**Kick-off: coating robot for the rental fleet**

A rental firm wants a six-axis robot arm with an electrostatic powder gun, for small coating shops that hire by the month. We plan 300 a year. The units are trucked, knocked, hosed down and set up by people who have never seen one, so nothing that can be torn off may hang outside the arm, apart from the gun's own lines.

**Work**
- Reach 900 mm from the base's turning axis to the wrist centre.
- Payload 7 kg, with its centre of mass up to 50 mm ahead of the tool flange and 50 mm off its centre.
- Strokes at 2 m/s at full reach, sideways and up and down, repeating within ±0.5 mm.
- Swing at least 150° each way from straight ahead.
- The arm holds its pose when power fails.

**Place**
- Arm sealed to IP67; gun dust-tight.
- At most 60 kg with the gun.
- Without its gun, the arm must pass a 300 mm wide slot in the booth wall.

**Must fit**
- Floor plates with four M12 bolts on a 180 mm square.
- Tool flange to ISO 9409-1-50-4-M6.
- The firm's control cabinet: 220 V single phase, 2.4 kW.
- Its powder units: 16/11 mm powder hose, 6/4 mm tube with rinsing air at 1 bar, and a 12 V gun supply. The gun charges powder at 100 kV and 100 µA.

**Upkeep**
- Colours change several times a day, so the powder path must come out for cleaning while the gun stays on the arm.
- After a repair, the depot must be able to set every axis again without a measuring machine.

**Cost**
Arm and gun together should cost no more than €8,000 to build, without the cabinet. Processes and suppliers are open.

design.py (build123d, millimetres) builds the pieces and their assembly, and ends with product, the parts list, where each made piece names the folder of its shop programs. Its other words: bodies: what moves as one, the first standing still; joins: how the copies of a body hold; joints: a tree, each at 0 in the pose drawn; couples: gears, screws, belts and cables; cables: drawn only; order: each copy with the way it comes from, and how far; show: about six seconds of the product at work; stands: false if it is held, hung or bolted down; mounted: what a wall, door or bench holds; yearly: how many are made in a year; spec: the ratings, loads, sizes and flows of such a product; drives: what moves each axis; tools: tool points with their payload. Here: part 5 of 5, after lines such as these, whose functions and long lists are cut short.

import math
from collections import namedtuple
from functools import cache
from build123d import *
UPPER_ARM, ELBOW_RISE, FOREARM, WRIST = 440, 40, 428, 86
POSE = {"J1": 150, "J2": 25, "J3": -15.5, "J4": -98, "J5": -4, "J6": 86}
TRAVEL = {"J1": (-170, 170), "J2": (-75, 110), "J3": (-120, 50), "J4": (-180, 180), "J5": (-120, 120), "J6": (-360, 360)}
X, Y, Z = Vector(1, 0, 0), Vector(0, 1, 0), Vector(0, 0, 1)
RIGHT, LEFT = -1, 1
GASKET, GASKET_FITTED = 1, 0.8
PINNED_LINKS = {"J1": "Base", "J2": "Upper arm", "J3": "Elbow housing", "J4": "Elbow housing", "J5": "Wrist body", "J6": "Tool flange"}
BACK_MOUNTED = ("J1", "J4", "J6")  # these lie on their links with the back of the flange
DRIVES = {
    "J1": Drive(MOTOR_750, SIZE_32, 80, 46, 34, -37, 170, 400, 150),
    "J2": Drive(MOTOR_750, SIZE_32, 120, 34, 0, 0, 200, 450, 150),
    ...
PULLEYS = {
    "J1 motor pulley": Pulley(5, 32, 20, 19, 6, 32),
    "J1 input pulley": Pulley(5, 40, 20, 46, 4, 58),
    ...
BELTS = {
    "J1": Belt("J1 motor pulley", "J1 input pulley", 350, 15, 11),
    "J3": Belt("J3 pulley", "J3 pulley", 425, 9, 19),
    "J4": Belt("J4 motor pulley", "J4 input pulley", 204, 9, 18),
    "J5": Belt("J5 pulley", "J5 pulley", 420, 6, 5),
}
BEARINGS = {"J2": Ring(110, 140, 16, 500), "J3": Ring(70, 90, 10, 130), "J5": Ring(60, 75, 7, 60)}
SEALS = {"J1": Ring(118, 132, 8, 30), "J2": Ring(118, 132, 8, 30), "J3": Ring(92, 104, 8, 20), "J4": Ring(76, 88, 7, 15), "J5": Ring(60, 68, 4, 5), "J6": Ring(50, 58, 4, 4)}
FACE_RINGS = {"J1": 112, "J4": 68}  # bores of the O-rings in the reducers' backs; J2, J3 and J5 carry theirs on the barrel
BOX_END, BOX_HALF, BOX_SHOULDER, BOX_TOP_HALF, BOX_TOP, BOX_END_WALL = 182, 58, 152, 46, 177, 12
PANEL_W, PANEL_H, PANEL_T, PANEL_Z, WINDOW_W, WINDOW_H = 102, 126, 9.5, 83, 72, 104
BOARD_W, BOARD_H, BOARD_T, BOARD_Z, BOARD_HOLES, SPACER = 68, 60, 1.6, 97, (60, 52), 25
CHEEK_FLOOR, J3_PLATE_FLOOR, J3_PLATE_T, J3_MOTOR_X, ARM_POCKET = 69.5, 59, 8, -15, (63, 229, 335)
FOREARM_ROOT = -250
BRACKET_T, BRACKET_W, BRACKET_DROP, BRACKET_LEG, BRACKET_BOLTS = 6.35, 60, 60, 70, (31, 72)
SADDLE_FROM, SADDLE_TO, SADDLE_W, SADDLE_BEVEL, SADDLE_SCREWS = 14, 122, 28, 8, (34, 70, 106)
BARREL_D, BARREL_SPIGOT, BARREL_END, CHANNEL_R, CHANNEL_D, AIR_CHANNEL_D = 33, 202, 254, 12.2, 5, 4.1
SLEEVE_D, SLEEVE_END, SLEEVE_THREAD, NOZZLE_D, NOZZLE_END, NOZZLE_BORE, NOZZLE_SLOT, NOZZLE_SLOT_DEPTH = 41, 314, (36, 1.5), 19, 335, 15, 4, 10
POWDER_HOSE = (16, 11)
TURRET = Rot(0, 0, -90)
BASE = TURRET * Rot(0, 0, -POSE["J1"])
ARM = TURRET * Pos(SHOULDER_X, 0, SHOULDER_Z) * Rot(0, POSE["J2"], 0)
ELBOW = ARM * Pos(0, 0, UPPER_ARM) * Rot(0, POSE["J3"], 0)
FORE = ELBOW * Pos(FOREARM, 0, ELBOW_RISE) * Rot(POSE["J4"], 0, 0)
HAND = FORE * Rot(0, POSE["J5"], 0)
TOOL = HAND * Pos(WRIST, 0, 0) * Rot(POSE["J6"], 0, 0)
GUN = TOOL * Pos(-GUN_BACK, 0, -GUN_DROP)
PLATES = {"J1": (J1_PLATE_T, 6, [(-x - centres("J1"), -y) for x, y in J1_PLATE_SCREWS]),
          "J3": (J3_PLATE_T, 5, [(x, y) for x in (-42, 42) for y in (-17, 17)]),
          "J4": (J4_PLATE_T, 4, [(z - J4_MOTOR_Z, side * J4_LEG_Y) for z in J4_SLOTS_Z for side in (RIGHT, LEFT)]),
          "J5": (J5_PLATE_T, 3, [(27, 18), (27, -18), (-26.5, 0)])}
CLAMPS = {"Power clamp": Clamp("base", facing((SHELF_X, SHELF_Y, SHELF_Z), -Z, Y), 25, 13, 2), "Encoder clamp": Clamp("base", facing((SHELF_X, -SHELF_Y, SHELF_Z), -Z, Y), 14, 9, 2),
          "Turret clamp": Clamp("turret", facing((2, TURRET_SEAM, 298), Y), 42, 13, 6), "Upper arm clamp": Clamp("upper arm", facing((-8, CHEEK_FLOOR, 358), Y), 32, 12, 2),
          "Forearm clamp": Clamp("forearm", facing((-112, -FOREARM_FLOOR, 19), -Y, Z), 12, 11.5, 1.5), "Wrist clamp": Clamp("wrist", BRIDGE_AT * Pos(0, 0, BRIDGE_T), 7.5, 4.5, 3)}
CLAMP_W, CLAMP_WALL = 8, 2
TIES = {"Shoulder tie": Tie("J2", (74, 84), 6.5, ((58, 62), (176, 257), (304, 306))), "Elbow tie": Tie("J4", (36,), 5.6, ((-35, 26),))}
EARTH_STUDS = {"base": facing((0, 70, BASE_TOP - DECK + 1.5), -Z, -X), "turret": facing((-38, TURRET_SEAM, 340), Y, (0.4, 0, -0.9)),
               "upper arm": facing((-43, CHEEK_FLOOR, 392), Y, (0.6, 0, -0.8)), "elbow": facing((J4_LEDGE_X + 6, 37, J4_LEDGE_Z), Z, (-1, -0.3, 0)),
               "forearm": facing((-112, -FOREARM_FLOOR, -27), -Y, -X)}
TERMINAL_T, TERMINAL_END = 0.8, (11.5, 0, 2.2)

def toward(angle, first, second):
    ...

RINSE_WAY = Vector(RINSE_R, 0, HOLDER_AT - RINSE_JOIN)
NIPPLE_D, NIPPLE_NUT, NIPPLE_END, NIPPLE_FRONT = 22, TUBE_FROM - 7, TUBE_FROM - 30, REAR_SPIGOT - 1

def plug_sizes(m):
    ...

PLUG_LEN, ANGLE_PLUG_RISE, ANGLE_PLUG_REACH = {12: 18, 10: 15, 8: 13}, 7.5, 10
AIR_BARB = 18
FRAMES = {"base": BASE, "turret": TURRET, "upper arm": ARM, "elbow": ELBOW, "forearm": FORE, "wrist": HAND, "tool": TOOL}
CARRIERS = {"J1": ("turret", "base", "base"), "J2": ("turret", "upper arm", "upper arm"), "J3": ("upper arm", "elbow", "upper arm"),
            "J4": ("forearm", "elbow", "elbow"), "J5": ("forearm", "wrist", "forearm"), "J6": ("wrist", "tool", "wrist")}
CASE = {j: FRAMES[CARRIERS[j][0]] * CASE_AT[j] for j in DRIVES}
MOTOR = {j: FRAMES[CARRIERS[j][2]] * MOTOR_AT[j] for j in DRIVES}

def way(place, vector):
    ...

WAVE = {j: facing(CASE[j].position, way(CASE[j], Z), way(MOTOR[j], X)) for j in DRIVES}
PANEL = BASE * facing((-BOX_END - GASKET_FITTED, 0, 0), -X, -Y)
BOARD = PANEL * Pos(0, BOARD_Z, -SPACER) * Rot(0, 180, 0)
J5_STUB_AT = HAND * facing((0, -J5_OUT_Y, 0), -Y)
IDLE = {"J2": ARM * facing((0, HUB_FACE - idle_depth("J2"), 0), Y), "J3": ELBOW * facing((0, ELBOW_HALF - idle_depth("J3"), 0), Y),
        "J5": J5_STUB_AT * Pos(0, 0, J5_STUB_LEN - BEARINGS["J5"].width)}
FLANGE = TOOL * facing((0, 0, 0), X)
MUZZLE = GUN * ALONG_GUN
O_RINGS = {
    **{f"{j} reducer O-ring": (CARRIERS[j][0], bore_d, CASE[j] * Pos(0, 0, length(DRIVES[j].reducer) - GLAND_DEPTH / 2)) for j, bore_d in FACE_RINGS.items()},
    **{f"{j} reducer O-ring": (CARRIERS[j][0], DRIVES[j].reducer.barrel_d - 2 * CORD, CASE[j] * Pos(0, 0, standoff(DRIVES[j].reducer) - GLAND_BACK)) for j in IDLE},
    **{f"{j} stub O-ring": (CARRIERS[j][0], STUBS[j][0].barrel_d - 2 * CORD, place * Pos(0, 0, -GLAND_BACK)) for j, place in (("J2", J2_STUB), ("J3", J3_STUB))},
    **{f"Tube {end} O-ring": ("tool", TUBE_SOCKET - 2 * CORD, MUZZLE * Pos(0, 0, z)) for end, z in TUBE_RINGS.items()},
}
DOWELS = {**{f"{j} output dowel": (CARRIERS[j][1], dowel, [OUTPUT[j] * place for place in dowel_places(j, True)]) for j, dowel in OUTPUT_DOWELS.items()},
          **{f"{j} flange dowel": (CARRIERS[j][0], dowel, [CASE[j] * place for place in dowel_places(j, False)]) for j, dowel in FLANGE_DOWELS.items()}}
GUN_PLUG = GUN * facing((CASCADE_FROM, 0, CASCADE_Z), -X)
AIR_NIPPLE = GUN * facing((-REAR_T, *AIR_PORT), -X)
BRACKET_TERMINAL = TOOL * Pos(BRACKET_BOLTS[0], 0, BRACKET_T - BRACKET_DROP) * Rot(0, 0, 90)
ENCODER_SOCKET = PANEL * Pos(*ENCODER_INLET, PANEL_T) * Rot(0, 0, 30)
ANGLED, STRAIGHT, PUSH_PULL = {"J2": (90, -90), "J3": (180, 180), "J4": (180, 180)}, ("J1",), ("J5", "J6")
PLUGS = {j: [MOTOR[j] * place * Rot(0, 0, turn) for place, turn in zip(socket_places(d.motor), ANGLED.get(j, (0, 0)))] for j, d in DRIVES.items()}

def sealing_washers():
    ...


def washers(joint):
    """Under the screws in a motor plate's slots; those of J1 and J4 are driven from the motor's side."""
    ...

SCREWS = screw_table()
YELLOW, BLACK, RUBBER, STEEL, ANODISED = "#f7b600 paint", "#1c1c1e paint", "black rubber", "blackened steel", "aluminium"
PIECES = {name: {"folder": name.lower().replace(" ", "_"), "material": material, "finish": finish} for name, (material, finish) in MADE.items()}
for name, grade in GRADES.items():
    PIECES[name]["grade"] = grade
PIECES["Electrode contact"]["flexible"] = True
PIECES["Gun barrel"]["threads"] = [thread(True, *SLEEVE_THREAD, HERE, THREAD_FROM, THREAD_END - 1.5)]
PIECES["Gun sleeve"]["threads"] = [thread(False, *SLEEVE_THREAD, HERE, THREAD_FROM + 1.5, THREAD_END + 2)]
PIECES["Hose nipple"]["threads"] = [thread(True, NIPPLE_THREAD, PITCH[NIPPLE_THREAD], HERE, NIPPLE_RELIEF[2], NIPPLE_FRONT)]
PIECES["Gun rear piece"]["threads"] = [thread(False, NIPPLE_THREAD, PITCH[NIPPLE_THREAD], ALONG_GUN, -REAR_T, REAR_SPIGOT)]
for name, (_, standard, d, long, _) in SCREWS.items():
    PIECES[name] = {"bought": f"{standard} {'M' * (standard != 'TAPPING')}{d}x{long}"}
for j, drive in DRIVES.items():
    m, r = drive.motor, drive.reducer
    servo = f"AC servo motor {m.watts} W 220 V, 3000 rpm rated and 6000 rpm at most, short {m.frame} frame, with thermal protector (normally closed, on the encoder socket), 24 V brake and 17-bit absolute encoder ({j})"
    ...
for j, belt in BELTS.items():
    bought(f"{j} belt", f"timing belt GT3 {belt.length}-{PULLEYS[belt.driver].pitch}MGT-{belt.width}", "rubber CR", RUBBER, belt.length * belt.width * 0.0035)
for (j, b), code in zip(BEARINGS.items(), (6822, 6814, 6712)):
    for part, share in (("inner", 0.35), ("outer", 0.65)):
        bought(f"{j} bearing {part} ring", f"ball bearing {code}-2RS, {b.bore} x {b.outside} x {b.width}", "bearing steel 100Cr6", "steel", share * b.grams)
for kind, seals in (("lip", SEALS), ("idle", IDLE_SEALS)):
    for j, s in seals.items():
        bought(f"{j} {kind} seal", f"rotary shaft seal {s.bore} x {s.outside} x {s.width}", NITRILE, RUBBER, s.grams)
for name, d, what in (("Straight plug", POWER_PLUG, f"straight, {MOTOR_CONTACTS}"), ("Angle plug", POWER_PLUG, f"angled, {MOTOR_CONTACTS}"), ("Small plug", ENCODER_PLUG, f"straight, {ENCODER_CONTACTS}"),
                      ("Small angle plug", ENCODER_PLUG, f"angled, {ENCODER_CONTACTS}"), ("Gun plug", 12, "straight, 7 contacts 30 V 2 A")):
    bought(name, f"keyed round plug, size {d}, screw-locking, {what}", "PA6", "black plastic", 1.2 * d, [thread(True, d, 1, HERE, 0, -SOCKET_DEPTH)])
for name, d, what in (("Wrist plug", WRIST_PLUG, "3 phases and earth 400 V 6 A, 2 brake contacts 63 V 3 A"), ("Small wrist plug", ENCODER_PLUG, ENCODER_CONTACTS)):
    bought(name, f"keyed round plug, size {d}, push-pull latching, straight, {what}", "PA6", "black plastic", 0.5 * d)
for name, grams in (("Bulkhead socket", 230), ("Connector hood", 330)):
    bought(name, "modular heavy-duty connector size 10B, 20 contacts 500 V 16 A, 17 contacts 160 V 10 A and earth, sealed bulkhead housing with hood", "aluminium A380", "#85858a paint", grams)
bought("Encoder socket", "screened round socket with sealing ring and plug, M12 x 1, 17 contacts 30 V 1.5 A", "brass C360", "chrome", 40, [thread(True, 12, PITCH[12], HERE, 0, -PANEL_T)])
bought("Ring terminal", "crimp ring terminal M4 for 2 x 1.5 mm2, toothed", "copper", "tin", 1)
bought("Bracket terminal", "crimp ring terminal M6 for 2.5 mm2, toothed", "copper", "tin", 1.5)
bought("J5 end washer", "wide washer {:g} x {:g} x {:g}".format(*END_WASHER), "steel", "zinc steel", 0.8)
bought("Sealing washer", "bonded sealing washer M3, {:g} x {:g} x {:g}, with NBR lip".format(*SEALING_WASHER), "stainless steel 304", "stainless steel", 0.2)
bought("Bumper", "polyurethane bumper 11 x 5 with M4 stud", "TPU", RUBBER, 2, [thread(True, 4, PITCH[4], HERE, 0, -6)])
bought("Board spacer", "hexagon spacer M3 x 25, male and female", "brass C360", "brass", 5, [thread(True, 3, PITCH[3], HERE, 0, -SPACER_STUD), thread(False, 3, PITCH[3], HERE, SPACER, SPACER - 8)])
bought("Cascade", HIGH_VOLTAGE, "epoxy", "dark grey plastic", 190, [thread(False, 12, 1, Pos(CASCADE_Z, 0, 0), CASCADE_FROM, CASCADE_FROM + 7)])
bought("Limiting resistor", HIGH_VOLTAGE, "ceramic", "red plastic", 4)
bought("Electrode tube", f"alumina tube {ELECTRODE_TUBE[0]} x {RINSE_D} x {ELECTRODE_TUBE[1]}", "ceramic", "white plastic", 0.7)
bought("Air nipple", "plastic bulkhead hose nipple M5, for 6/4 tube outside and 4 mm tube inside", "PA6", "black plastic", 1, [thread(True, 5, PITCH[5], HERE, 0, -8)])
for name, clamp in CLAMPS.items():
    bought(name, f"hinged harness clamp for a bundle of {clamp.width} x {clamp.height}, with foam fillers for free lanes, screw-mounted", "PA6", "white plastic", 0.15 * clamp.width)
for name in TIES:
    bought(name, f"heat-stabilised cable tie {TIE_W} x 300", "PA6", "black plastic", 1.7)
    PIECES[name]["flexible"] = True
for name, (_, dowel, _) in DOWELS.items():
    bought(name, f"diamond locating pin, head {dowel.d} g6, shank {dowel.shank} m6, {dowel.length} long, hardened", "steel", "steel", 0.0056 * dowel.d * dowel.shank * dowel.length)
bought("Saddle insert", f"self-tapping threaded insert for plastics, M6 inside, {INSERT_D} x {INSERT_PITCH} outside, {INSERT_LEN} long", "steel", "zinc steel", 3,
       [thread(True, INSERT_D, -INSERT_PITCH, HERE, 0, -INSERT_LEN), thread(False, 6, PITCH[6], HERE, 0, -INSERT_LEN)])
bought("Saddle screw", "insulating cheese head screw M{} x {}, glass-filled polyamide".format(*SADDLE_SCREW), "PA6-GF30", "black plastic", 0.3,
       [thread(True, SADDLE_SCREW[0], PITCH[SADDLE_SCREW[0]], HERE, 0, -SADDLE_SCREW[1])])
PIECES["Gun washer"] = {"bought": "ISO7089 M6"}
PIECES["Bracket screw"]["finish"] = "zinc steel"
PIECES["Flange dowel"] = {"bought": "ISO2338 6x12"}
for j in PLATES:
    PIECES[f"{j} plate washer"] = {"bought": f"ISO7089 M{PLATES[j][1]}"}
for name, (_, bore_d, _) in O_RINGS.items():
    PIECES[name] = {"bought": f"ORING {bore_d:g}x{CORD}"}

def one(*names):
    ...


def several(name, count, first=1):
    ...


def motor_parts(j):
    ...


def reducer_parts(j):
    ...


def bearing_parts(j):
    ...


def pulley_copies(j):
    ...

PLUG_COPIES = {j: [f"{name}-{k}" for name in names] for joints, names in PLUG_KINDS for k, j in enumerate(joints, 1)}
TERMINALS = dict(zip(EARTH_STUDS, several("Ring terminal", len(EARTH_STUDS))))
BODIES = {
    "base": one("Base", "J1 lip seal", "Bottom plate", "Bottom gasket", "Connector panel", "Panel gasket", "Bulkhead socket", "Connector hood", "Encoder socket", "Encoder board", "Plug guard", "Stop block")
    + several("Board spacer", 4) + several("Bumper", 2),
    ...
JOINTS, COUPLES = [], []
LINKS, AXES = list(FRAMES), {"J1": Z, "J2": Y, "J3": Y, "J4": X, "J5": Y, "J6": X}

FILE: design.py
for k, (j, drive) in enumerate(DRIVES.items()):
    (case, out, holder), (*fixed, rotor), (spline, rollers, flexspline, wave) = CARRIERS[j], motor_parts(j), reducer_parts(j)
    axis, spin = way(FRAMES[LINKS[k + 1]], AXES[j]), way(MOTOR[j], Z)
    JOINTS.append({"name": j, "type": "hinge", "on": LINKS[k], "moves": LINKS[k + 1], "at": CASE[j].position, "axis": axis, "range": [end - POSE[j] for end in TRAVEL[j]]})
    JOINTS.append({"name": f"{j} rotor", "type": "hinge", "on": holder, "moves": f"{j} rotor", "at": MOTOR[j].position, "axis": spin})
    BODIES[case] += [spline, rollers]
    BODIES[out].append(flexspline)
    BODIES[holder] += fixed + PLUG_COPIES[j]
    # Seen from the circular spline, the flexspline turns against the wave generator; seen from the flexspline, the circular spline turns with it.
    ratio = (-drive.ratio if holder == case else drive.ratio + 1) * (1 if holder == LINKS[k] else -1) * round(axis.dot(spin))
    first = f"{j} input" if j in BELTS else f"{j} rotor"
    COUPLES.append({"follows": first, "drive": j, "ratio": ratio, "between": [wave, flexspline if holder == case else spline], "unit": True})
    if j in BELTS:
        driver, driven = pulley_copies(j)
        BODIES[holder] += one(f"{j} motor plate", f"{j} belt")
        BODIES[f"{j} rotor"], BODIES[first] = [rotor, driver], [wave, driven]
        JOINTS.append({"name": first, "type": "hinge", "on": holder, "moves": first, "at": WAVE[j].position, "axis": spin})
        COUPLES.append({"follows": f"{j} rotor", "drive": first, "between": [driver, driven], "belt": f"{j} belt-1"})
    else:
        BODIES[first] = [rotor, wave]
for j in PLATES:
    BODIES[CARRIERS[j][2]] += several(f"{j} plate washer", len(washers(j)))
for name, (link, *_) in O_RINGS.items():
    BODIES[link] += one(name)
for name, clamp in CLAMPS.items():
    BODIES[clamp.link] += one(name)
for name, tie in TIES.items():
    BODIES[CARRIERS[tie.joint][2]] += several(name, len(tie.distances))
for link, terminal in TERMINALS.items():
    BODIES[link].append(terminal)
for body, washer in zip(("J5 rotor", "J5 input"), several("J5 end washer", 2)):
    BODIES[body].append(washer)
for name, (link, *_, places) in (SCREWS | DOWELS).items():
    BODIES[link] += several(name, len(places))

# ---------------------------------------------------------------- order of assembly
def put(names, place=None, out=Z, travel=120):
    step = {"put": names if isinstance(names, list) else [names] if names[0] == "@" else one(names)}
    return {**step, "from": way(place, out), "travel": travel} if place else step


def group(name, *steps):
    return {"group": name, "steps": list(steps)}


def driven_in(*names, only=None, travel=60):
    """One step for each direction that the screws of a kind come from."""
    steps = {}
    for name in names:
        for k, place in enumerate(SCREWS[name][-1]):
            out = way(place, Z)
            if only is None or out.dot(only) > 0.9:
                steps.setdefault(tuple(round(v, 3) + 0 for v in out), put([], place, Z, travel))["put"].append(f"{name}-{k + 1}")
    return list(steps.values())


def pulley_on(j, k, out):
    """The motor's pulley or, with k = 1, the reducer's."""
    name, shaft = ("motor", "input")[k], (MOTOR, WAVE)[k][j]
    fixing = driven_in(f"{j} {name} set screw") if PULLEYS[BELTS[j][k]].hub else [put(f"J5 end washer-{k + 1}", shaft, out, 20), *driven_in(f"{j} {name} end screw")]
    return [put(pulley_copies(j)[k], shaft, out, 40), *fixing]


def belted_motor(j):
    return group(f"{j} motor", put(motor_parts(j)), *pulley_on(j, 0, Z), put(f"{j} motor plate", MOTOR[j], Z, 45), *driven_in(f"{j} motor screw", travel=130), *plugs_in(j) * (j in ("J1", "J4")))


def stretched_on(*names):
    return {"put": one(*names), "in_place": "opened"}


def dowel_copies(name):
    return several(name, len(DOWELS[name][-1]))


def output_pin(j):
    return put(dowel_copies(f"{j} output dowel"), CASE[j], Z, 25)


def reducer(j):
    seal = [put(f"{j} reducer O-ring", CASE[j], Z, 10)] if j in FACE_RINGS else [stretched_on(f"{j} reducer O-ring")] * (j in IDLE)
    pin = put(dowel_copies(f"{j} flange dowel"), CASE[j], Z if j in BACK_MOUNTED else -Z, 45)
    return group(f"{j} reducer", put(reducer_parts(j)), pin, *seal, *(pulley_on(j, 1, Z * math.copysign(1, DRIVES[j].stub)) if j in BELTS else []))


def stub(j):
    return group(f"{j} stub", put(f"{j} idle stub"), stretched_on(f"{j} stub O-ring"))


def plugs_in(j):
    return [put(PLUG_COPIES[j], PLUGS[j][0], Z, 8)]


def tied_on(name):
    return {"put": several(name, len(TIES[name].distances)), "in_place": "tied"}


def earthed(link, travel=60):
    return [put(TERMINALS[link], FRAMES[link] * EARTH_STUDS[link], Z, travel), *driven_in(f"{link.capitalize()} earth screw", travel=travel)]


def belt_on(j):
    # The belt is an endless one: it is laid over both pulleys while the plate's screws are slack, and they are tightened under its tension
    under_heads = put(several(f"{j} plate washer", len(washers(j))), washers(j)[0], Z, 190)
    return [under_heads, *driven_in(f"{j} plate screw", travel=190), {"put": one(f"{j} belt"), "in_place": "wound"}]


def clamp_on(name):
    clamp = CLAMPS[name]
    return [put(name, FRAMES[clamp.link] * clamp.place, Z, 70), *driven_in(f"{name} screw", travel=70)]


def closed(gasket, cover, frame, out, *names):
    return [put(gasket, frame, out, 60), put(cover, frame, out, 60), *driven_in(*names, only=way(frame, out))]


def forearm_closed(name, side):
    gasket, cover, *screwed = closed(f"{name} gasket", f"{name} cover", FORE, Y * side, "Forearm cover screw")
    under_heads = [f"Sealing washer-{k}" for k, place in enumerate(sealing_washers(), 1) if way(place, Z).dot(way(FORE, Y * side)) > 0]
    return [gasket, cover, put(under_heads, FORE, Y * side, 30), *screwed]


# Service: the cell and the encoder board come out with the connector panel; the belts, motors and plugs of J2, J3 and J5 lie under their covers.
# J1's belt and motor are reached through the bottom plate, J4's through the elbow's covers; those two belts pass over the harness, which is unplugged for it.
# For J4, the wrist's four plugs and the earth wire are undone under the cable cover and drawn back through the guard tube, one after the other.
# After such work, or a flat cell, each axis is set again on its zero holes. The gun's cascade comes out with the rear piece, and its powder tube behind the hose nipple.
ARM_COVER_SCREWS = ("Short arm cover screw", "Arm cover screw", "Long arm cover screw")
ORDER = [
    put("Base"), output_pin("J1"), put("J1 lip seal", BASE, Z, 30),
    group("stop", put("Stop block"), put("Bumper-1", BASE, -Y, 20), put("Bumper-2", BASE, Y, 20)), put("@stop", BASE, Z, 40), *driven_in("Stop screw"),
    reducer("J1"),
    group("turret", put("Turret"), put("J1 guard tube", TURRET, -Z, 170), put("@J1 reducer", TURRET, -Z, 170), *driven_in("J1 flange screw", travel=100)),
    put("@turret", BASE, Z, 120), *driven_in("J1 output screw", travel=200),
    belted_motor("J1"), put("@J1 motor", BASE, -Z, 180), *belt_on("J1"),
    group("upper arm", put("Upper arm"), output_pin("J2"), put("J2 lip seal", ARM, -Y, 70), put(bearing_parts("J2"), ARM, Y, 70), put("J2 idle seal", ARM, Y, 70)),
    put("@upper arm", ARM, Z, 220),
    reducer("J2"), put("@J2 reducer", ARM, -Y, 90), *driven_in("J2 flange screw"), *driven_in("J2 output screw", travel=190),
    group("J2 motor", put(motor_parts("J2")), *plugs_in("J2")), put("@J2 motor", ARM, Y, 200), *driven_in("J2 motor screw", travel=180), *driven_in("J2 shaft screw", travel=80),
    tied_on("Shoulder tie"), stub("J2"), put("@J2 stub", ARM, Y, 90), *driven_in("J2 stub screw"),
    group("elbow", put("Elbow housing"), output_pin("J3"), output_pin("J4"), put("J3 lip seal", ELBOW, -Y, 30), put("J4 lip seal", ELBOW, X, 30)), put("@elbow", ARM, Z, 190),
    reducer("J3"), put("@J3 reducer", ARM, -Y, 80), *driven_in("J3 flange screw"), *driven_in("J3 output screw", travel=170),
    put(bearing_parts("J3"), ARM, Y, 70), put("J3 idle seal", ARM, Y, 70), stub("J3"), put("@J3 stub", ARM, Y, 70), *driven_in("J3 stub screw"),
    belted_motor("J3"), put("@J3 motor", ARM, -Y, 180), *belt_on("J3"),
    {"put": PLUG_COPIES["J3"], "path": [way(ARM, Z * -7), way(ARM, Y * 80)]},
    reducer("J6"), group("J6 drive", put("J6 housing"), put(motor_parts("J6"), HAND, -X, 40), *driven_in("J6 motor screw"), put("@J6 reducer", HAND, X, 40), *driven_in("J6 shaft screw")),
    group("flange", put("Tool flange"), output_pin("J6")),
    group("wrist", put("Wrist body"), output_pin("J5"), put("@J6 drive", HAND, X, 110), *driven_in("J6 flange screw"), put("J6 lip seal", HAND, X, 30),
          put("@flange", HAND, X, 30), *driven_in("J6 output screw"), put("Zero plate", FLANGE, -X, 20)),
    reducer("J4"), reducer("J5"), belted_motor("J5"),
    group("J5 stub", put("J5 idle stub"), put(bearing_parts("J5"), J5_STUB_AT, -Z, 30)),
    group("forearm", put("Forearm"), put("J5 lip seal", FORE, Y, 40), put("J5 idle seal", FORE, -Y, 40), put("@wrist", FORE, X, 130), put("@J5 reducer", FORE, Y, 50), *driven_in("J5 flange screw"), put("@J5 stub", FORE, -Y, 50),
          *driven_in("J5 output screw", travel=110), put("@J5 motor", FORE, Y, 120), *belt_on("J5"),
          put("J4 collar", FORE, -X, 40), put("J4 guard tube", FORE, -X, 40), put("@J4 reducer", FORE, -X, 110), *driven_in("J4 flange screw", travel=100)),
    put("@forearm", ELBOW, X, 90), *driven_in("J4 output screw", travel=230),
    belted_motor("J4"), {"put": ["@J4 motor"], "path": [way(ELBOW, X * -16), way(ELBOW, Z * 160)]}, put("J4 yoke", ELBOW, Z, 80), *driven_in("J4 yoke screw"), *belt_on("J4"),
    {"put": PLUG_COPIES["J5"], "path": [way(FORE, X * 7), way(FORE, Y * -40)]}, tied_on("Elbow tie"),
    put(PLUG_COPIES["J6"], HAND, -Y, 50), put("Cable bridge", HAND, -Y, 30), *driven_in("Bridge screw"),
    *earthed("base", 200), *(step for link in list(EARTH_STUDS)[1:] for step in earthed(link)), *(step for name in CLAMPS for step in clamp_on(name)),
    group("panel", put("Connector panel"), put("Encoder socket", PANEL, Z, 30), put(several("Board spacer", 4), PANEL, -Z, 20),
          put(one("Bulkhead socket", "Connector hood"), PANEL, Z, 70), *driven_in("Connector screw", travel=130), put("Encoder board", PANEL, -Z, 20), *driven_in("Board screw")),
    put("Panel gasket", PANEL, Z, 30), put("@panel", PANEL, Z, 60), put("Plug guard", PANEL, Z, 140), *driven_in("Panel screw", travel=140),
    *closed("Bottom gasket", "Bottom plate", BASE, -Z, "Bottom screw"),
    *closed("Turret gasket-1", "Right turret cover", TURRET, -Y, "Turret cover screw"), *closed("Turret gasket-2", "Left turret cover", TURRET, Y, "Turret cover screw"),
    *closed("Arm gasket-1", "Right arm cover", ARM, -Y, *ARM_COVER_SCREWS), *closed("Arm gasket-2", "Left arm cover", ARM, Y, *ARM_COVER_SCREWS),
    *closed("Elbow rear gasket", "Elbow rear cover", ELBOW, -X, "Elbow cover screw"),
    *closed("Elbow top gasket", "Elbow top cover", ELBOW, Z, "Elbow cover screw"),
    *forearm_closed("Wrist belt", LEFT), *forearm_closed("Wrist cable", RIGHT),
    group("bracket", put("Gun bracket"), put("Flange dowel", TOOL, -X, 20)), put("@bracket", TOOL, X, 30), *driven_in("Bracket screw"),
    group("gun rear", put("Gun rear piece"), put(one("Cascade", "Limiting resistor"), GUN, X, 50), put("Air nipple", GUN, -X, 30)),
    group("nozzle", put("Electrode holder"), put("Electrode", GUN, X, 20), put("Electrode tube", GUN, X, 70), put("Electrode contact", MUZZLE, RINSE_WAY.normalized(), 20),
          put("Contact ring", GUN, -X, 20), put("Nozzle", GUN, X, 80)),
    group("tube", put("Powder tube"), stretched_on("Tube rear O-ring", "Tube front O-ring")),
    group("saddle", put("Gun saddle"), put(several("Saddle insert", 2), GUN, Z, 20)),
    # The inner air tube hangs out of the body's front until it is pushed into the barrel, which then slides on over the resistor.
    group("gun", put("Gun body"), put("Gun nut block", GUN, -X, 30), put("Gun gasket", GUN, -X, 30), put("@gun rear", GUN, -X, 280), *driven_in("Gun rear screw"), put("Gun barrel", GUN, X, 70),
          put("@tube", GUN, -X, 280), put("Hose nipple", GUN, -X, 40), put("Gun plug", GUN, -X, 50),
          put("@saddle", GUN, Z, 30), put(several("Saddle screw", len(SADDLE_SCREWS)), GUN, Z, 30), put("@nozzle", GUN, X, 20), put("Gun sleeve", GUN, X, 150)),
    put("@gun", TOOL, -Z, 40), put("Bracket terminal", TOOL, Z, 20), put(several("Gun washer", 2), TOOL, Z, 20), *driven_in("Gun bolt", travel=25),
]

# ---------------------------------------------------------------- cables
# The control cabinet is left out. Its rails reach the arm through the bulkhead socket, and the encoders through a screened socket of their own:
#   310 V DC bus, from 220 V 2.4 kW mains, through six drives: J1 and J2 4.8 A (14 A peak), J3 2.8 A (8.5), J4 and J5 1.6 A (5), J6 1 A (3), on 18 of the 16 A contacts.
#     Each motor's power cable carries its three phases, earth and two brake cores to a size 12 plug, size 10 at J5 and J6; each drive has a breaker and watches its motor's I2t.
#     The cabinet's two-channel stop circuit cuts the drives and the brake relays.
#   24 V 2.5 A for the brakes, one relay each, in the same cables (7 of the 10 A contacts; the other ten stay free).
#   5 V 0.6 A and six RS-485 pairs in the encoder trunk to the encoder board; from there one encoder cable to each motor's size 8 plug.
#   5 V 7 mA from a 220 ohm resistor on the encoder board through the six thermal protectors in series, two cores in each encoder cable, to the trunk's 17th contact; the drives stop when this loop opens.
#   3.6 V 0.3 mA from the lithium cell on the encoder board, in the encoder cables, for the turn counts.
#   12 V 18 kHz 1.5 A from the gun's control unit through the gun cable to the cascade; 100 kV 100 uA from its cast-in resistor by the contact ring to the electrode,
#     and back through the earthed workpiece.
#   Protective earth from the socket, stud to stud, to base, turret, upper arm, elbow and forearm; the wrist is earthed by the core of the J6 motor, on its bare flange.
#     Gun bracket and tool flange have a wire of their own, tied along the powder hose to the earth of the powder unit.
#   Rinsing air, 1 bar, in a 6/4 tube tied along the powder hose; inside the gun a 4 mm tube runs from the nipple's barb to the barrel, in which it is bonded.
# Every line is held on both sides of each joint that it crosses, by a clamp or by ties on a motor, before it reaches its plug.
# The jackets of J6's cables end in the forearm's clamp. Their high-flex cores and screened pairs cross J5 loose, in a bow, to a clamp on the wrist's axis.
# Cables are drawn along their shortest way, without the ties on the hose and the loops of slack that lie in the base, in the gun and under the covers
# Two lanes of the harness stay free; in the clamps, foam fillers take them up.
HARNESS = [("J2 power", 6.5), ("J2 encoder", 4), ("J3 power", 5.5), ("J3 encoder", 4), ("J4 power", 5.5), ("J4 encoder", 4), ("free 1", 0), ("free 2", 0),
           ("J5 power", 5.5), ("J5 encoder", 4), ("J6 power", 5.5), ("J6 encoder", 4)]
J6_CORES = ((6, 3, 1.3), (4, 2, 1.9))  # of the power and of the encoder cable: count, rows, diameter
# Where the lines lie under the ties, in degrees from the motor's X.
SHOULDER_LANES = {name: 177.5 + 6.5 * k for k, name in enumerate([*(name for name, _ in HARNESS[:1:-1]), "earth", "J2 power", "J2 encoder"])}
J2_RETURNS = (60, 305)
ELBOW_LANES = {"J6 power": -31, "J5 power": -21, "earth": -13, "J5 encoder": -6, "J6 encoder": 2, "J4 encoder": 15, "J4 power": 24}
BOARD_SOCKETS = {f"J{k + 1}": (-20 if k < 3 else -4.5, -19 + 9.5 * (k % 3)) for k in range(6)}
BOARD_TRUNK, BOARD_PLUG_TOP = (16, -18), BOARD_T + 8


def via(link, point, heading, frame=None):
    frame = frame or FRAMES[link]
    return [link, (frame * Pos(point)).position, way(frame, Vector(heading).normalized())]


def lane(link, centre, heading, across, k, count, rows, pitch):
    """The place of one cable in a bundle that lies in rows."""
    heading = Vector(heading).normalized()
    across = (across - heading * across.dot(heading)).normalized()
    column, row = k // rows - (math.ceil(count / rows) - 1) / 2, k % rows - (rows - 1) / 2
    return via(link, Vector(centre) + across * column * pitch + heading.cross(across) * row * pitch, heading)


def in_clamp(name, heading, across, *bundle):
    clamp = CLAMPS[name]
    return lane(clamp.link, (clamp.place * Pos(0, 0, clamp.lift + clamp.height / 2)).position, heading, across, *bundle)


def on_motor(joint, r, angle, distance, heading):
    """So far behind a motor's face; the heading's X points outward, and its Y round the motor."""
    return via(CARRIERS[joint][2], (r, 0, -distance), heading, MOTOR[joint] * Rot(0, 0, angle))


def under_tie(name, angle, heading):
    tie = TIES[name]
    r = DRIVES[tie.joint].motor.frame / 2 - 0.3 + tie.height / 2
    return [on_motor(tie.joint, r, angle, distance, heading) for distance in sorted(tie.distances, reverse=heading.Z > 0)]


def at_plug(joint, k):
    link, place = CARRIERS[joint][2], PLUGS[joint][k]
    if joint in ANGLED:
        return via(link, (ANGLE_PLUG_REACH, 0, ANGLE_PLUG_RISE + 0.5), -X, place)
    return via(link, (0, 0, PLUG_LEN[plug_sizes(DRIVES[joint].motor)[k]]), -Z, place)


def at_socket(y, z):
    return via("base", (-BOX_END - GASKET_FITTED - PANEL_T + 12, y, z), X)


def at_board(x, y):
    return via("base", (x, y, BOARD_PLUG_TOP), Z, BOARD)


def at_stud(link, leaving=False):
    return via(link, TERMINAL_END, X if leaving else -X, FRAMES[link] * EARTH_STUDS[link])


def into_shoulder(name):
    """From the turret's cover along the J2 motor, clear of the stub."""
    angle = SHOULDER_LANES[name]
    fan = (angle - SHOULDER_LANES["free 1"]) * 0.7
    return [on_motor("J2", 22, angle + fan, 138, toward(-fan, X, Y)), on_motor("J2", 43, angle, 115, Z), *under_tie("Shoulder tie", angle, Z)]


def into_shank(name, k):
    return [on_motor("J2", 51, SHOULDER_LANES[name], 54, (1, 0, 0.8)), lane("upper arm", (-15, 20, 185), Z, X, k - 2, 10, 2, 5.8)]


def back_to_j2(name, signal):
    """J2's own leads turn round in the hub, and pass the ties again on their way to the plugs."""
    start, end = SHOULDER_LANES[name], J2_RETURNS[signal]
    turn = [on_motor("J2", 43, (start + end) / 2, 55, Y)] if signal else [on_motor("J2", 44, angle, 46, Y) for angle in (start + 40, start + 85, end - 40)]
    return [*turn, *under_tie("Shoulder tie", end, -Z), at_plug("J2", signal)]


def up_the_cheek(k):
    bundle = (k - 4, 8, 2, 5.7)
    return [lane("upper arm", (-15, 52, 232), (0, 1, 0.6), X, *bundle), lane("upper arm", (-15, 74, 270), (0, 0.2, 1), X, *bundle), in_clamp("Upper arm clamp", Z, X, *bundle)]


def through_j4(k):
    """The wrist's four cables lie round the earth wire, k = 4."""
    spot = toward(90 * k + 45, Y, Z) * 4.9 * (k < 4)
    return [via("elbow", spot + (94, 0, ELBOW_RISE), X), via("forearm", spot + (FOREARM_ROOT + 3, 0, 0), X)]


def wrist_way(k):
    """From the elbow's tie, past the J5 motor, to the clamp in the forearm's cheek; J5's two turn back to their plugs in a loop."""
    joint, signal, row = ("J5", "J6")[k // 2], k % 2, 5.6 * (k % 2)
    z = (23.5 + 4 * (k // 2)) if signal else (24 + 5.6 * (k // 2))
    path = [*under_tie("Elbow tie", ELBOW_LANES[HARNESS[8 + k][0]], Z), *through_j4(k), via("forearm", (-205, -3 - row, z - 2), (1, -0.15, 0.35)), via("forearm", (-176, -14 - 4 * (k // 2) - row, z), (0.7, -0.7, 0)),
            via("forearm", (-146, -41 - row, z - 7), (1, -0.55, -0.1)), in_clamp("Forearm clamp", X, Z, 2 * (k // 2) + 1 - signal, 4, 2, 5.6)]
    if joint == "J5":
        return path + [via("forearm", (-92 - 4 * signal, row - 51, -3 + 3 * signal), -Z), via("forearm", (-112, row - 51, -22 + 6 * signal), -X), at_plug(joint, signal)]
    return path


def across_j5(signal, k):
    """One of J6's cores, from the end of its jacket to its plug."""
    (count, rows, d), side = J6_CORES[signal], 1.9 if signal else -1.9
    flat = lambda link, point, heading, out=Y: lane(link, point, heading, Vector(heading).cross(out), k, count, rows, d)
    local = lambda link, end: (FRAMES[link].inverse() * Pos(end[1])).position
    clamp, plug = local("wrist", in_clamp("Wrist clamp", X, Z, 0, 1, 1, 0)), local("wrist", at_plug("J6", signal))
    jacket = local("forearm", wrist_way(2 + signal)[-1])
    bow = [flat("forearm", (x, jacket.Y, jacket.Z), X) for x in (jacket.X, -94)]
    bow += [flat("forearm", Vector(x, clamp.Y, z) + toward(angle + 90, X, Z) * side, toward(angle, X, Z)) for x, z, angle in ((-70, -2, -85), (-46, -27, 0), (-25, -13, 60))]
    loop = [((12.5, -44, 9), (0, 1, 1)), ((3, -38.6, 15), -X), ((-7, -39.5, 7.5), -Z), (plug, Y, Z)] if signal else [((11.5, -43, -1), Y, -X), (plug, Y, -X)]
    return [*bow, *(flat("wrist", clamp + (x, 0, side), X) for x in (-CLAMP_W / 2, CLAMP_W / 2)), *(flat("wrist", *point) for point in loop)]


def harness_way(k):
    """From the connector box round the J1 motor to a clamp, then through one joint after the other to the cable's own plug."""
    name = HARNESS[k][0]
    joint, signal = name[:2], "encoder" in name
    mates = [n for n, _ in HARNESS if ("encoder" in n) == signal]
    side, height = (RIGHT, 74 + 5 * mates.index(name)) if signal else (LEFT, 34 + 6 * mates.index(name))
    start = at_board(*BOARD_SOCKETS[joint]) if signal else at_socket(12 - 6.5 * (mates.index(name) % 2), 48 + 2.6 * mates.index(name))
    held = (mates.index(name), len(mates), 2, 4.3 if signal else 6)
    path = [start, via("base", (-92, side * 45, height), (1, side * 0.12, 0)), in_clamp("Encoder clamp" if signal else "Power clamp", X, Y, *held),
            lane("base", (62, side * 40, 52), (0, -side, 0.2), X * side, *held), lane("base", (24, side * 12, 76), (-0.7, -side * 0.3, 0.7), -Y, *held),
            lane("base", (0, 0, 122), Z, way(BASE.inverse() * TURRET, X), k, 12, 3, 6),
            lane("turret", (0, 0, 228), Z, X, k, 12, 3, 6), lane("turret", (-4, 32, 258), Y, X, k, 12, 2, 5.9), lane("turret", (-5, 66, 259), (0, 1, 0.1), X, k, 12, 2, 5.9),
            lane("turret", (-1, 87, 273), (0.1, 0.8, 1), X, k, 12, 2, 5.9), in_clamp("Turret clamp", Z, X, k, 12, 2, 5.9), lane("turret", (12, 101, 338), (0.2, 0.15, 1), X, k, 12, 2, 5.9)]
    path += into_shoulder(name)
    if joint == "J2":
        return path + back_to_j2(name, signal)
    path += into_shank(name, k)
    if joint == "J3":
        return path + [via("upper arm", (J3_MOTOR_X + 8.5 - 17 * signal, 14, 226), Z), at_plug(joint, signal)]
    bundle = (k - 4, 8, 2, 5.7)
    path += [*up_the_cheek(k), lane("upper arm", (-3, 90, 404), (0.1, 0, 1), X, *bundle), lane("upper arm", (0, 70, 430), (0, -1, 0.3), X, *bundle)]
    path.append(lane("elbow", (2, 38, 12), (0.1, -0.6, 0.8), X, *bundle))
    angle = ELBOW_LANES[name]
    if joint == "J4":
        return path + [on_motor("J4", 76, angle - 8, 36, (0, 0.2, 1)), on_motor("J4", 54, angle, 14, -X), *under_tie("Elbow tie", angle, -Z), at_plug(joint, signal)]
    return path + [on_motor("J4", 39, angle - 14, 60, (-0.1, 0.6, 0.8)), *wrist_way(k - 8)]


def hanging(start, points):
    """A line from the back of the gun that hangs in a loop, and runs off along the floor to the powder unit."""
    ends = [Vector(p) for p in points]
    ways = [b - a for a, b in zip([(TURRET.inverse() * Pos(start[1])).position, *ends], [*ends[1:], 2 * ends[-1] - ends[-2]])]
    return [start, *(via("tool" if k < 2 else "base", p, w, TURRET) for k, (p, w) in enumerate(zip(ends, ways)))]


HOSE_LOOP = [(594, -18, 636), (491, -14, 614), (378, -14, 546), (296, -14, 437), (286, -14, 306), (351, -14, 187), (440, -14, 70), (560, -14, 12), (640, -14, 9)]
CABLE_LOOP = [(592, -26, 636), (536, -28, 592), (474, -28, 500), (429, -28, 366), (395, -28, 203), (410, -30, 70), (490, -30, 8), (640, -30, 4)]
AIR_LOOP = [(x + 2, y + 11, z - 2) for x, y, z in HOSE_LOOP[:-1]] + [(640, -3, 3)]
BOND_LOOP = [(x - 5, y + 9, z + 4) for x, y, z in HOSE_LOOP[:-1]] + [(640, 3, 1.5)]
EARTH = "#9acd32 plastic"
BOND = [via("tool", Vector(TERMINAL_END) + X * 2, X, BRACKET_TERMINAL), via("tool", (BRACKET_W / 2, 0, 3), X, BRACKET_TERMINAL),
        via("tool", (44, 38, 48), (-0.5, -0.2, -1), GUN), via("tool", (-10, 24, 6), (-1, -0.3, -0.3), GUN)]
CABLES = [
    *({"d": d, "finish": "green plastic" if "encoder" in name else "orange plastic", "through": harness_way(k)} for k, (name, d) in enumerate(HARNESS) if d),
    *({"d": d, "finish": "green plastic" if signal else "orange plastic", "through": across_j5(signal, k)} for signal, (count, _, d) in enumerate(J6_CORES) for k in range(count)),
    {"d": 6.5, "finish": "orange plastic", "through": [at_socket(-4, 48), at_plug("J1", 0)]},
    {"d": 4, "finish": "green plastic", "through": [at_board(*BOARD_SOCKETS["J1"]), via("base", (-133, -6, 62), (0, 0.6, -1)), via("base", (-146, 8.5, 38), (-0.2, 0, -1)), at_plug("J1", 1)]},
    {"d": 5, "finish": "green plastic", "through": [at_board(*BOARD_TRUNK), via("base", (-133, 2, 64), (0, -0.7, -1)), via("base", (0, 0, -PANEL_T), Z, ENCODER_SOCKET)]},
    {"d": 3, "finish": EARTH, "through": [at_socket(-3, 57), via("base", (-140, 24, 58), (0.7, 0.7, 0.1)), via("base", (-92, 46, 74), (1, 0.15, 0.2)), via("base", (-36, 70, 100), (0.4, 0.15, 1)),
                                          via("base", (-25, 72, 148), Z), at_stud("base")]},
    {"d": 3, "finish": EARTH, "through": [at_stud("base", True), via("base", (-24, 66, 150), -Z), via("base", (-12, 34, 96), (0.3, -1, 0)), via("base", (0, 12, 122), Z, TURRET), via("turret", (0, 12, 232), Z),
                                          via("turret", (-28, 46, 256), (-0.2, 1, 0.1)), via("turret", (-26, 72, 260), (0.1, 1, 0.25)), via("turret", (-20, 89, 277), (0.2, 0.5, 1)),
                                          in_clamp("Turret clamp", Z, X, 0, 2, 1, 38.6), at_stud("turret")]},
    {"d": 3, "finish": EARTH, "through": [at_stud("turret", True), via("turret", (-22, 92, 318), (1, 0.6, 0)), via("turret", (-6, 104, 340), (0.4, 0.1, 1)), *into_shoulder("earth"), *into_shank("earth", 1), *up_the_cheek(3), at_stud("upper arm")]},

    {"d": 3, "finish": EARTH, "through": [at_stud("upper arm", True), via("upper arm", (-38, 85, 360), (-0.3, 0.3, -1)), via("upper arm", (-32, 81, 334), (1, -0.6, 0)), up_the_cheek(2)[-1],
                                          via("upper arm", (-18, 90, 404), (0.1, 0, 1)), via("upper arm", (-15, 70, 430), (0, -1, 0.3)),
                                          via("elbow", (-10, 36, 18), (0.3, -0.5, 0.8)), via("elbow", (24, 24, 52), (1, 0, 0.4)), at_stud("elbow")]},
    {"d": 3, "finish": EARTH, "through": [at_stud("elbow", True), via("elbow", (28, 18, 58), (-1, -0.5, -0.4)), via("elbow", (20, 10, 44), (0, -0.3, -1)), *under_tie("Elbow tie", ELBOW_LANES["earth"], Z), *through_j4(4),
                                          via("forearm", (-203, -4, -22), (1, -0.15, -0.35)), via("forearm", (-172, -22, -24), (0.7, -0.7, 0)), via("forearm", (-146, -42, -25), (1, -0.3, -0.1)), at_stud("forearm")]},
    {"d": 3, "finish": EARTH, "through": [*BOND[:-1], *hanging(BOND[-1], BOND_LOOP)]},
    {"d": 4, "finish": "blue plastic", "through": [via("tool", (0, 0, -AIR_BARB), -Z, AIR_NIPPLE), via("tool", (50, -13, 0), (1, 0, -0.25), GUN), via("tool", (110, -8, -10), (1, 0.12, -0.06), GUN),
                                                   via("tool", (BARREL_SPIGOT - 4, 0, -CHANNEL_R), X, GUN)]},
    {"d": POWDER_HOSE[0], "finish": "#a39e94 plastic", "through": hanging(via("tool", (NIPPLE_NUT - 1, 0, 0), -X, GUN), HOSE_LOOP)},
    {"d": 6, "finish": "#a39e94 plastic", "through": hanging(via("tool", (0, 0, 20), Z, AIR_NIPPLE), AIR_LOOP)},
    {"d": 6.5, "finish": RUBBER, "through": hanging(via("tool", (0, 0, PLUG_LEN[12]), Z, GUN_PLUG), CABLE_LOOP)},
]


# Lip seals are drawn as fitted: their rubber rims are 0.3 larger than the bores
# The reducers' crossed rollers locate J2, J3 and J5. The idle bearings are set in removable retaining compound, so that they line up without preload; those of J2 and J3 slide on their stubs.
# The faces at the J4 collar, the wrist body and the J6 housing are too narrow for O-rings and get flange sealant; all screws in metal get threadlocker. Neither is drawn
# The sleeve clamps nozzle, holder and contact ring; their press fits only keep them together while it is off.
JOINS = [*([f"{j} lip seal-1", f"{host}-1", "press"] for j, host in zip(SEALS, ("Base", "Upper arm", "Elbow housing", "Elbow housing", "Forearm", "J6 housing"))),
         *([f"{j} {name}-1", f"{host}-1", how] for j, host in zip(BEARINGS, ("Upper arm", "Elbow housing", "Forearm")) for name, how in (("bearing outer ring", "glue"), ("idle seal", "press"))),
         *([copy, f"{host}-1", "press"] for j in DRIVES for kind, host in (("output", PINNED_LINKS[j]), ("flange", f"{j} circular spline"))
           for copy in dowel_copies(f"{j} {kind} dowel")),
         *([copy, f"{tie.joint} {part}-1", "tie"] for (name, tie), part in zip(TIES.items(), ("brake", "stator")) for copy in several(name, len(tie.distances))),
         *([copy, f"{j} {part}-1", "snap"] for j, parts in (("J5", ("encoder", "encoder")), ("J6", ("stator", "brake"))) for copy, part in zip(PLUG_COPIES[j], parts)),
         ["J1 guard tube-1", "Turret-1", "press"], ["J4 guard tube-1", "J4 collar-1", "press"],
         ["J5 bearing inner ring-1", "J5 idle stub-1", "glue"], ["Flange dowel-1", "Gun bracket-1", "press"], ["Zero plate-1", "Tool flange-1", "glue"],
         ["Gun barrel-1", "Gun body-1", "glue"], ["Gun nut block-1", "Gun body-1", "glue"], ["Cascade-1", "Gun rear piece-1", "glue"],
         ["Electrode holder-1", "Nozzle-1", "press"], ["Contact ring-1", "Electrode holder-1", "press"], ["Electrode tube-1", "Electrode holder-1", "press"]]
# For its widest swing the gun turns sideways, with J5 upright, so that its hose passes under the forearm.
STROKE = [({"J1": -35, "J2": -15, "J3": -20, "J4": 98, "J5": 30, "J6": -86}, 1.3), ({"J1": -75, "J5": 25, "J4": 150, "J6": -138}, 1), ({"J2": 20, "J3": 15, "J5": -55, "J4": 110, "J6": -98}, 1),
          ({"J1": -20, "J4": 50, "J6": -38}, 1.1), ({"J2": -25, "J3": -10, "J5": 70, "J4": 20, "J6": -8}, 1), (dict.fromkeys(DRIVES, 0), 1.1)]

product = {
    "name": "Six-axis powder coating robot",
    "yearly": 300,
    "pieces": PIECES,
    "bodies": BODIES,
    "joins": JOINS,
    "joints": JOINTS,
    "couples": COUPLES,
    "drives": [{"joint": j, "by": one(f"{j} stator", f"{j} rotor"), "rated": d.rated, "peak": d.peak, "speed": d.speed, "brake": True} for j, d in DRIVES.items()],
    "tools": [{"on": "Tool flange-1", "at": TOOL.position, "payload_kg": 7}],
    "cables": CABLES,
    "order": ORDER,
    "show": [{"move": move, "seconds": seconds} for move, seconds in STROKE],
    "stands": False,
    "mounted": ["Base-1"],
    "spec": {"grams": 52700, "volts": 220, "watts": 2400, "ip": 67, "mates": [["Tool flange-1", "PCD 50"], ["Base-1", "holes 180"]],
             "flows": [{"of": "air", "bar": 1, "in": (GUN * Pos(NIPPLE_END + 2, 0, 0)).position, "out": (GUN * Pos(NOZZLE_END - 3, 0, 4)).position, "bore": 4}]},
}
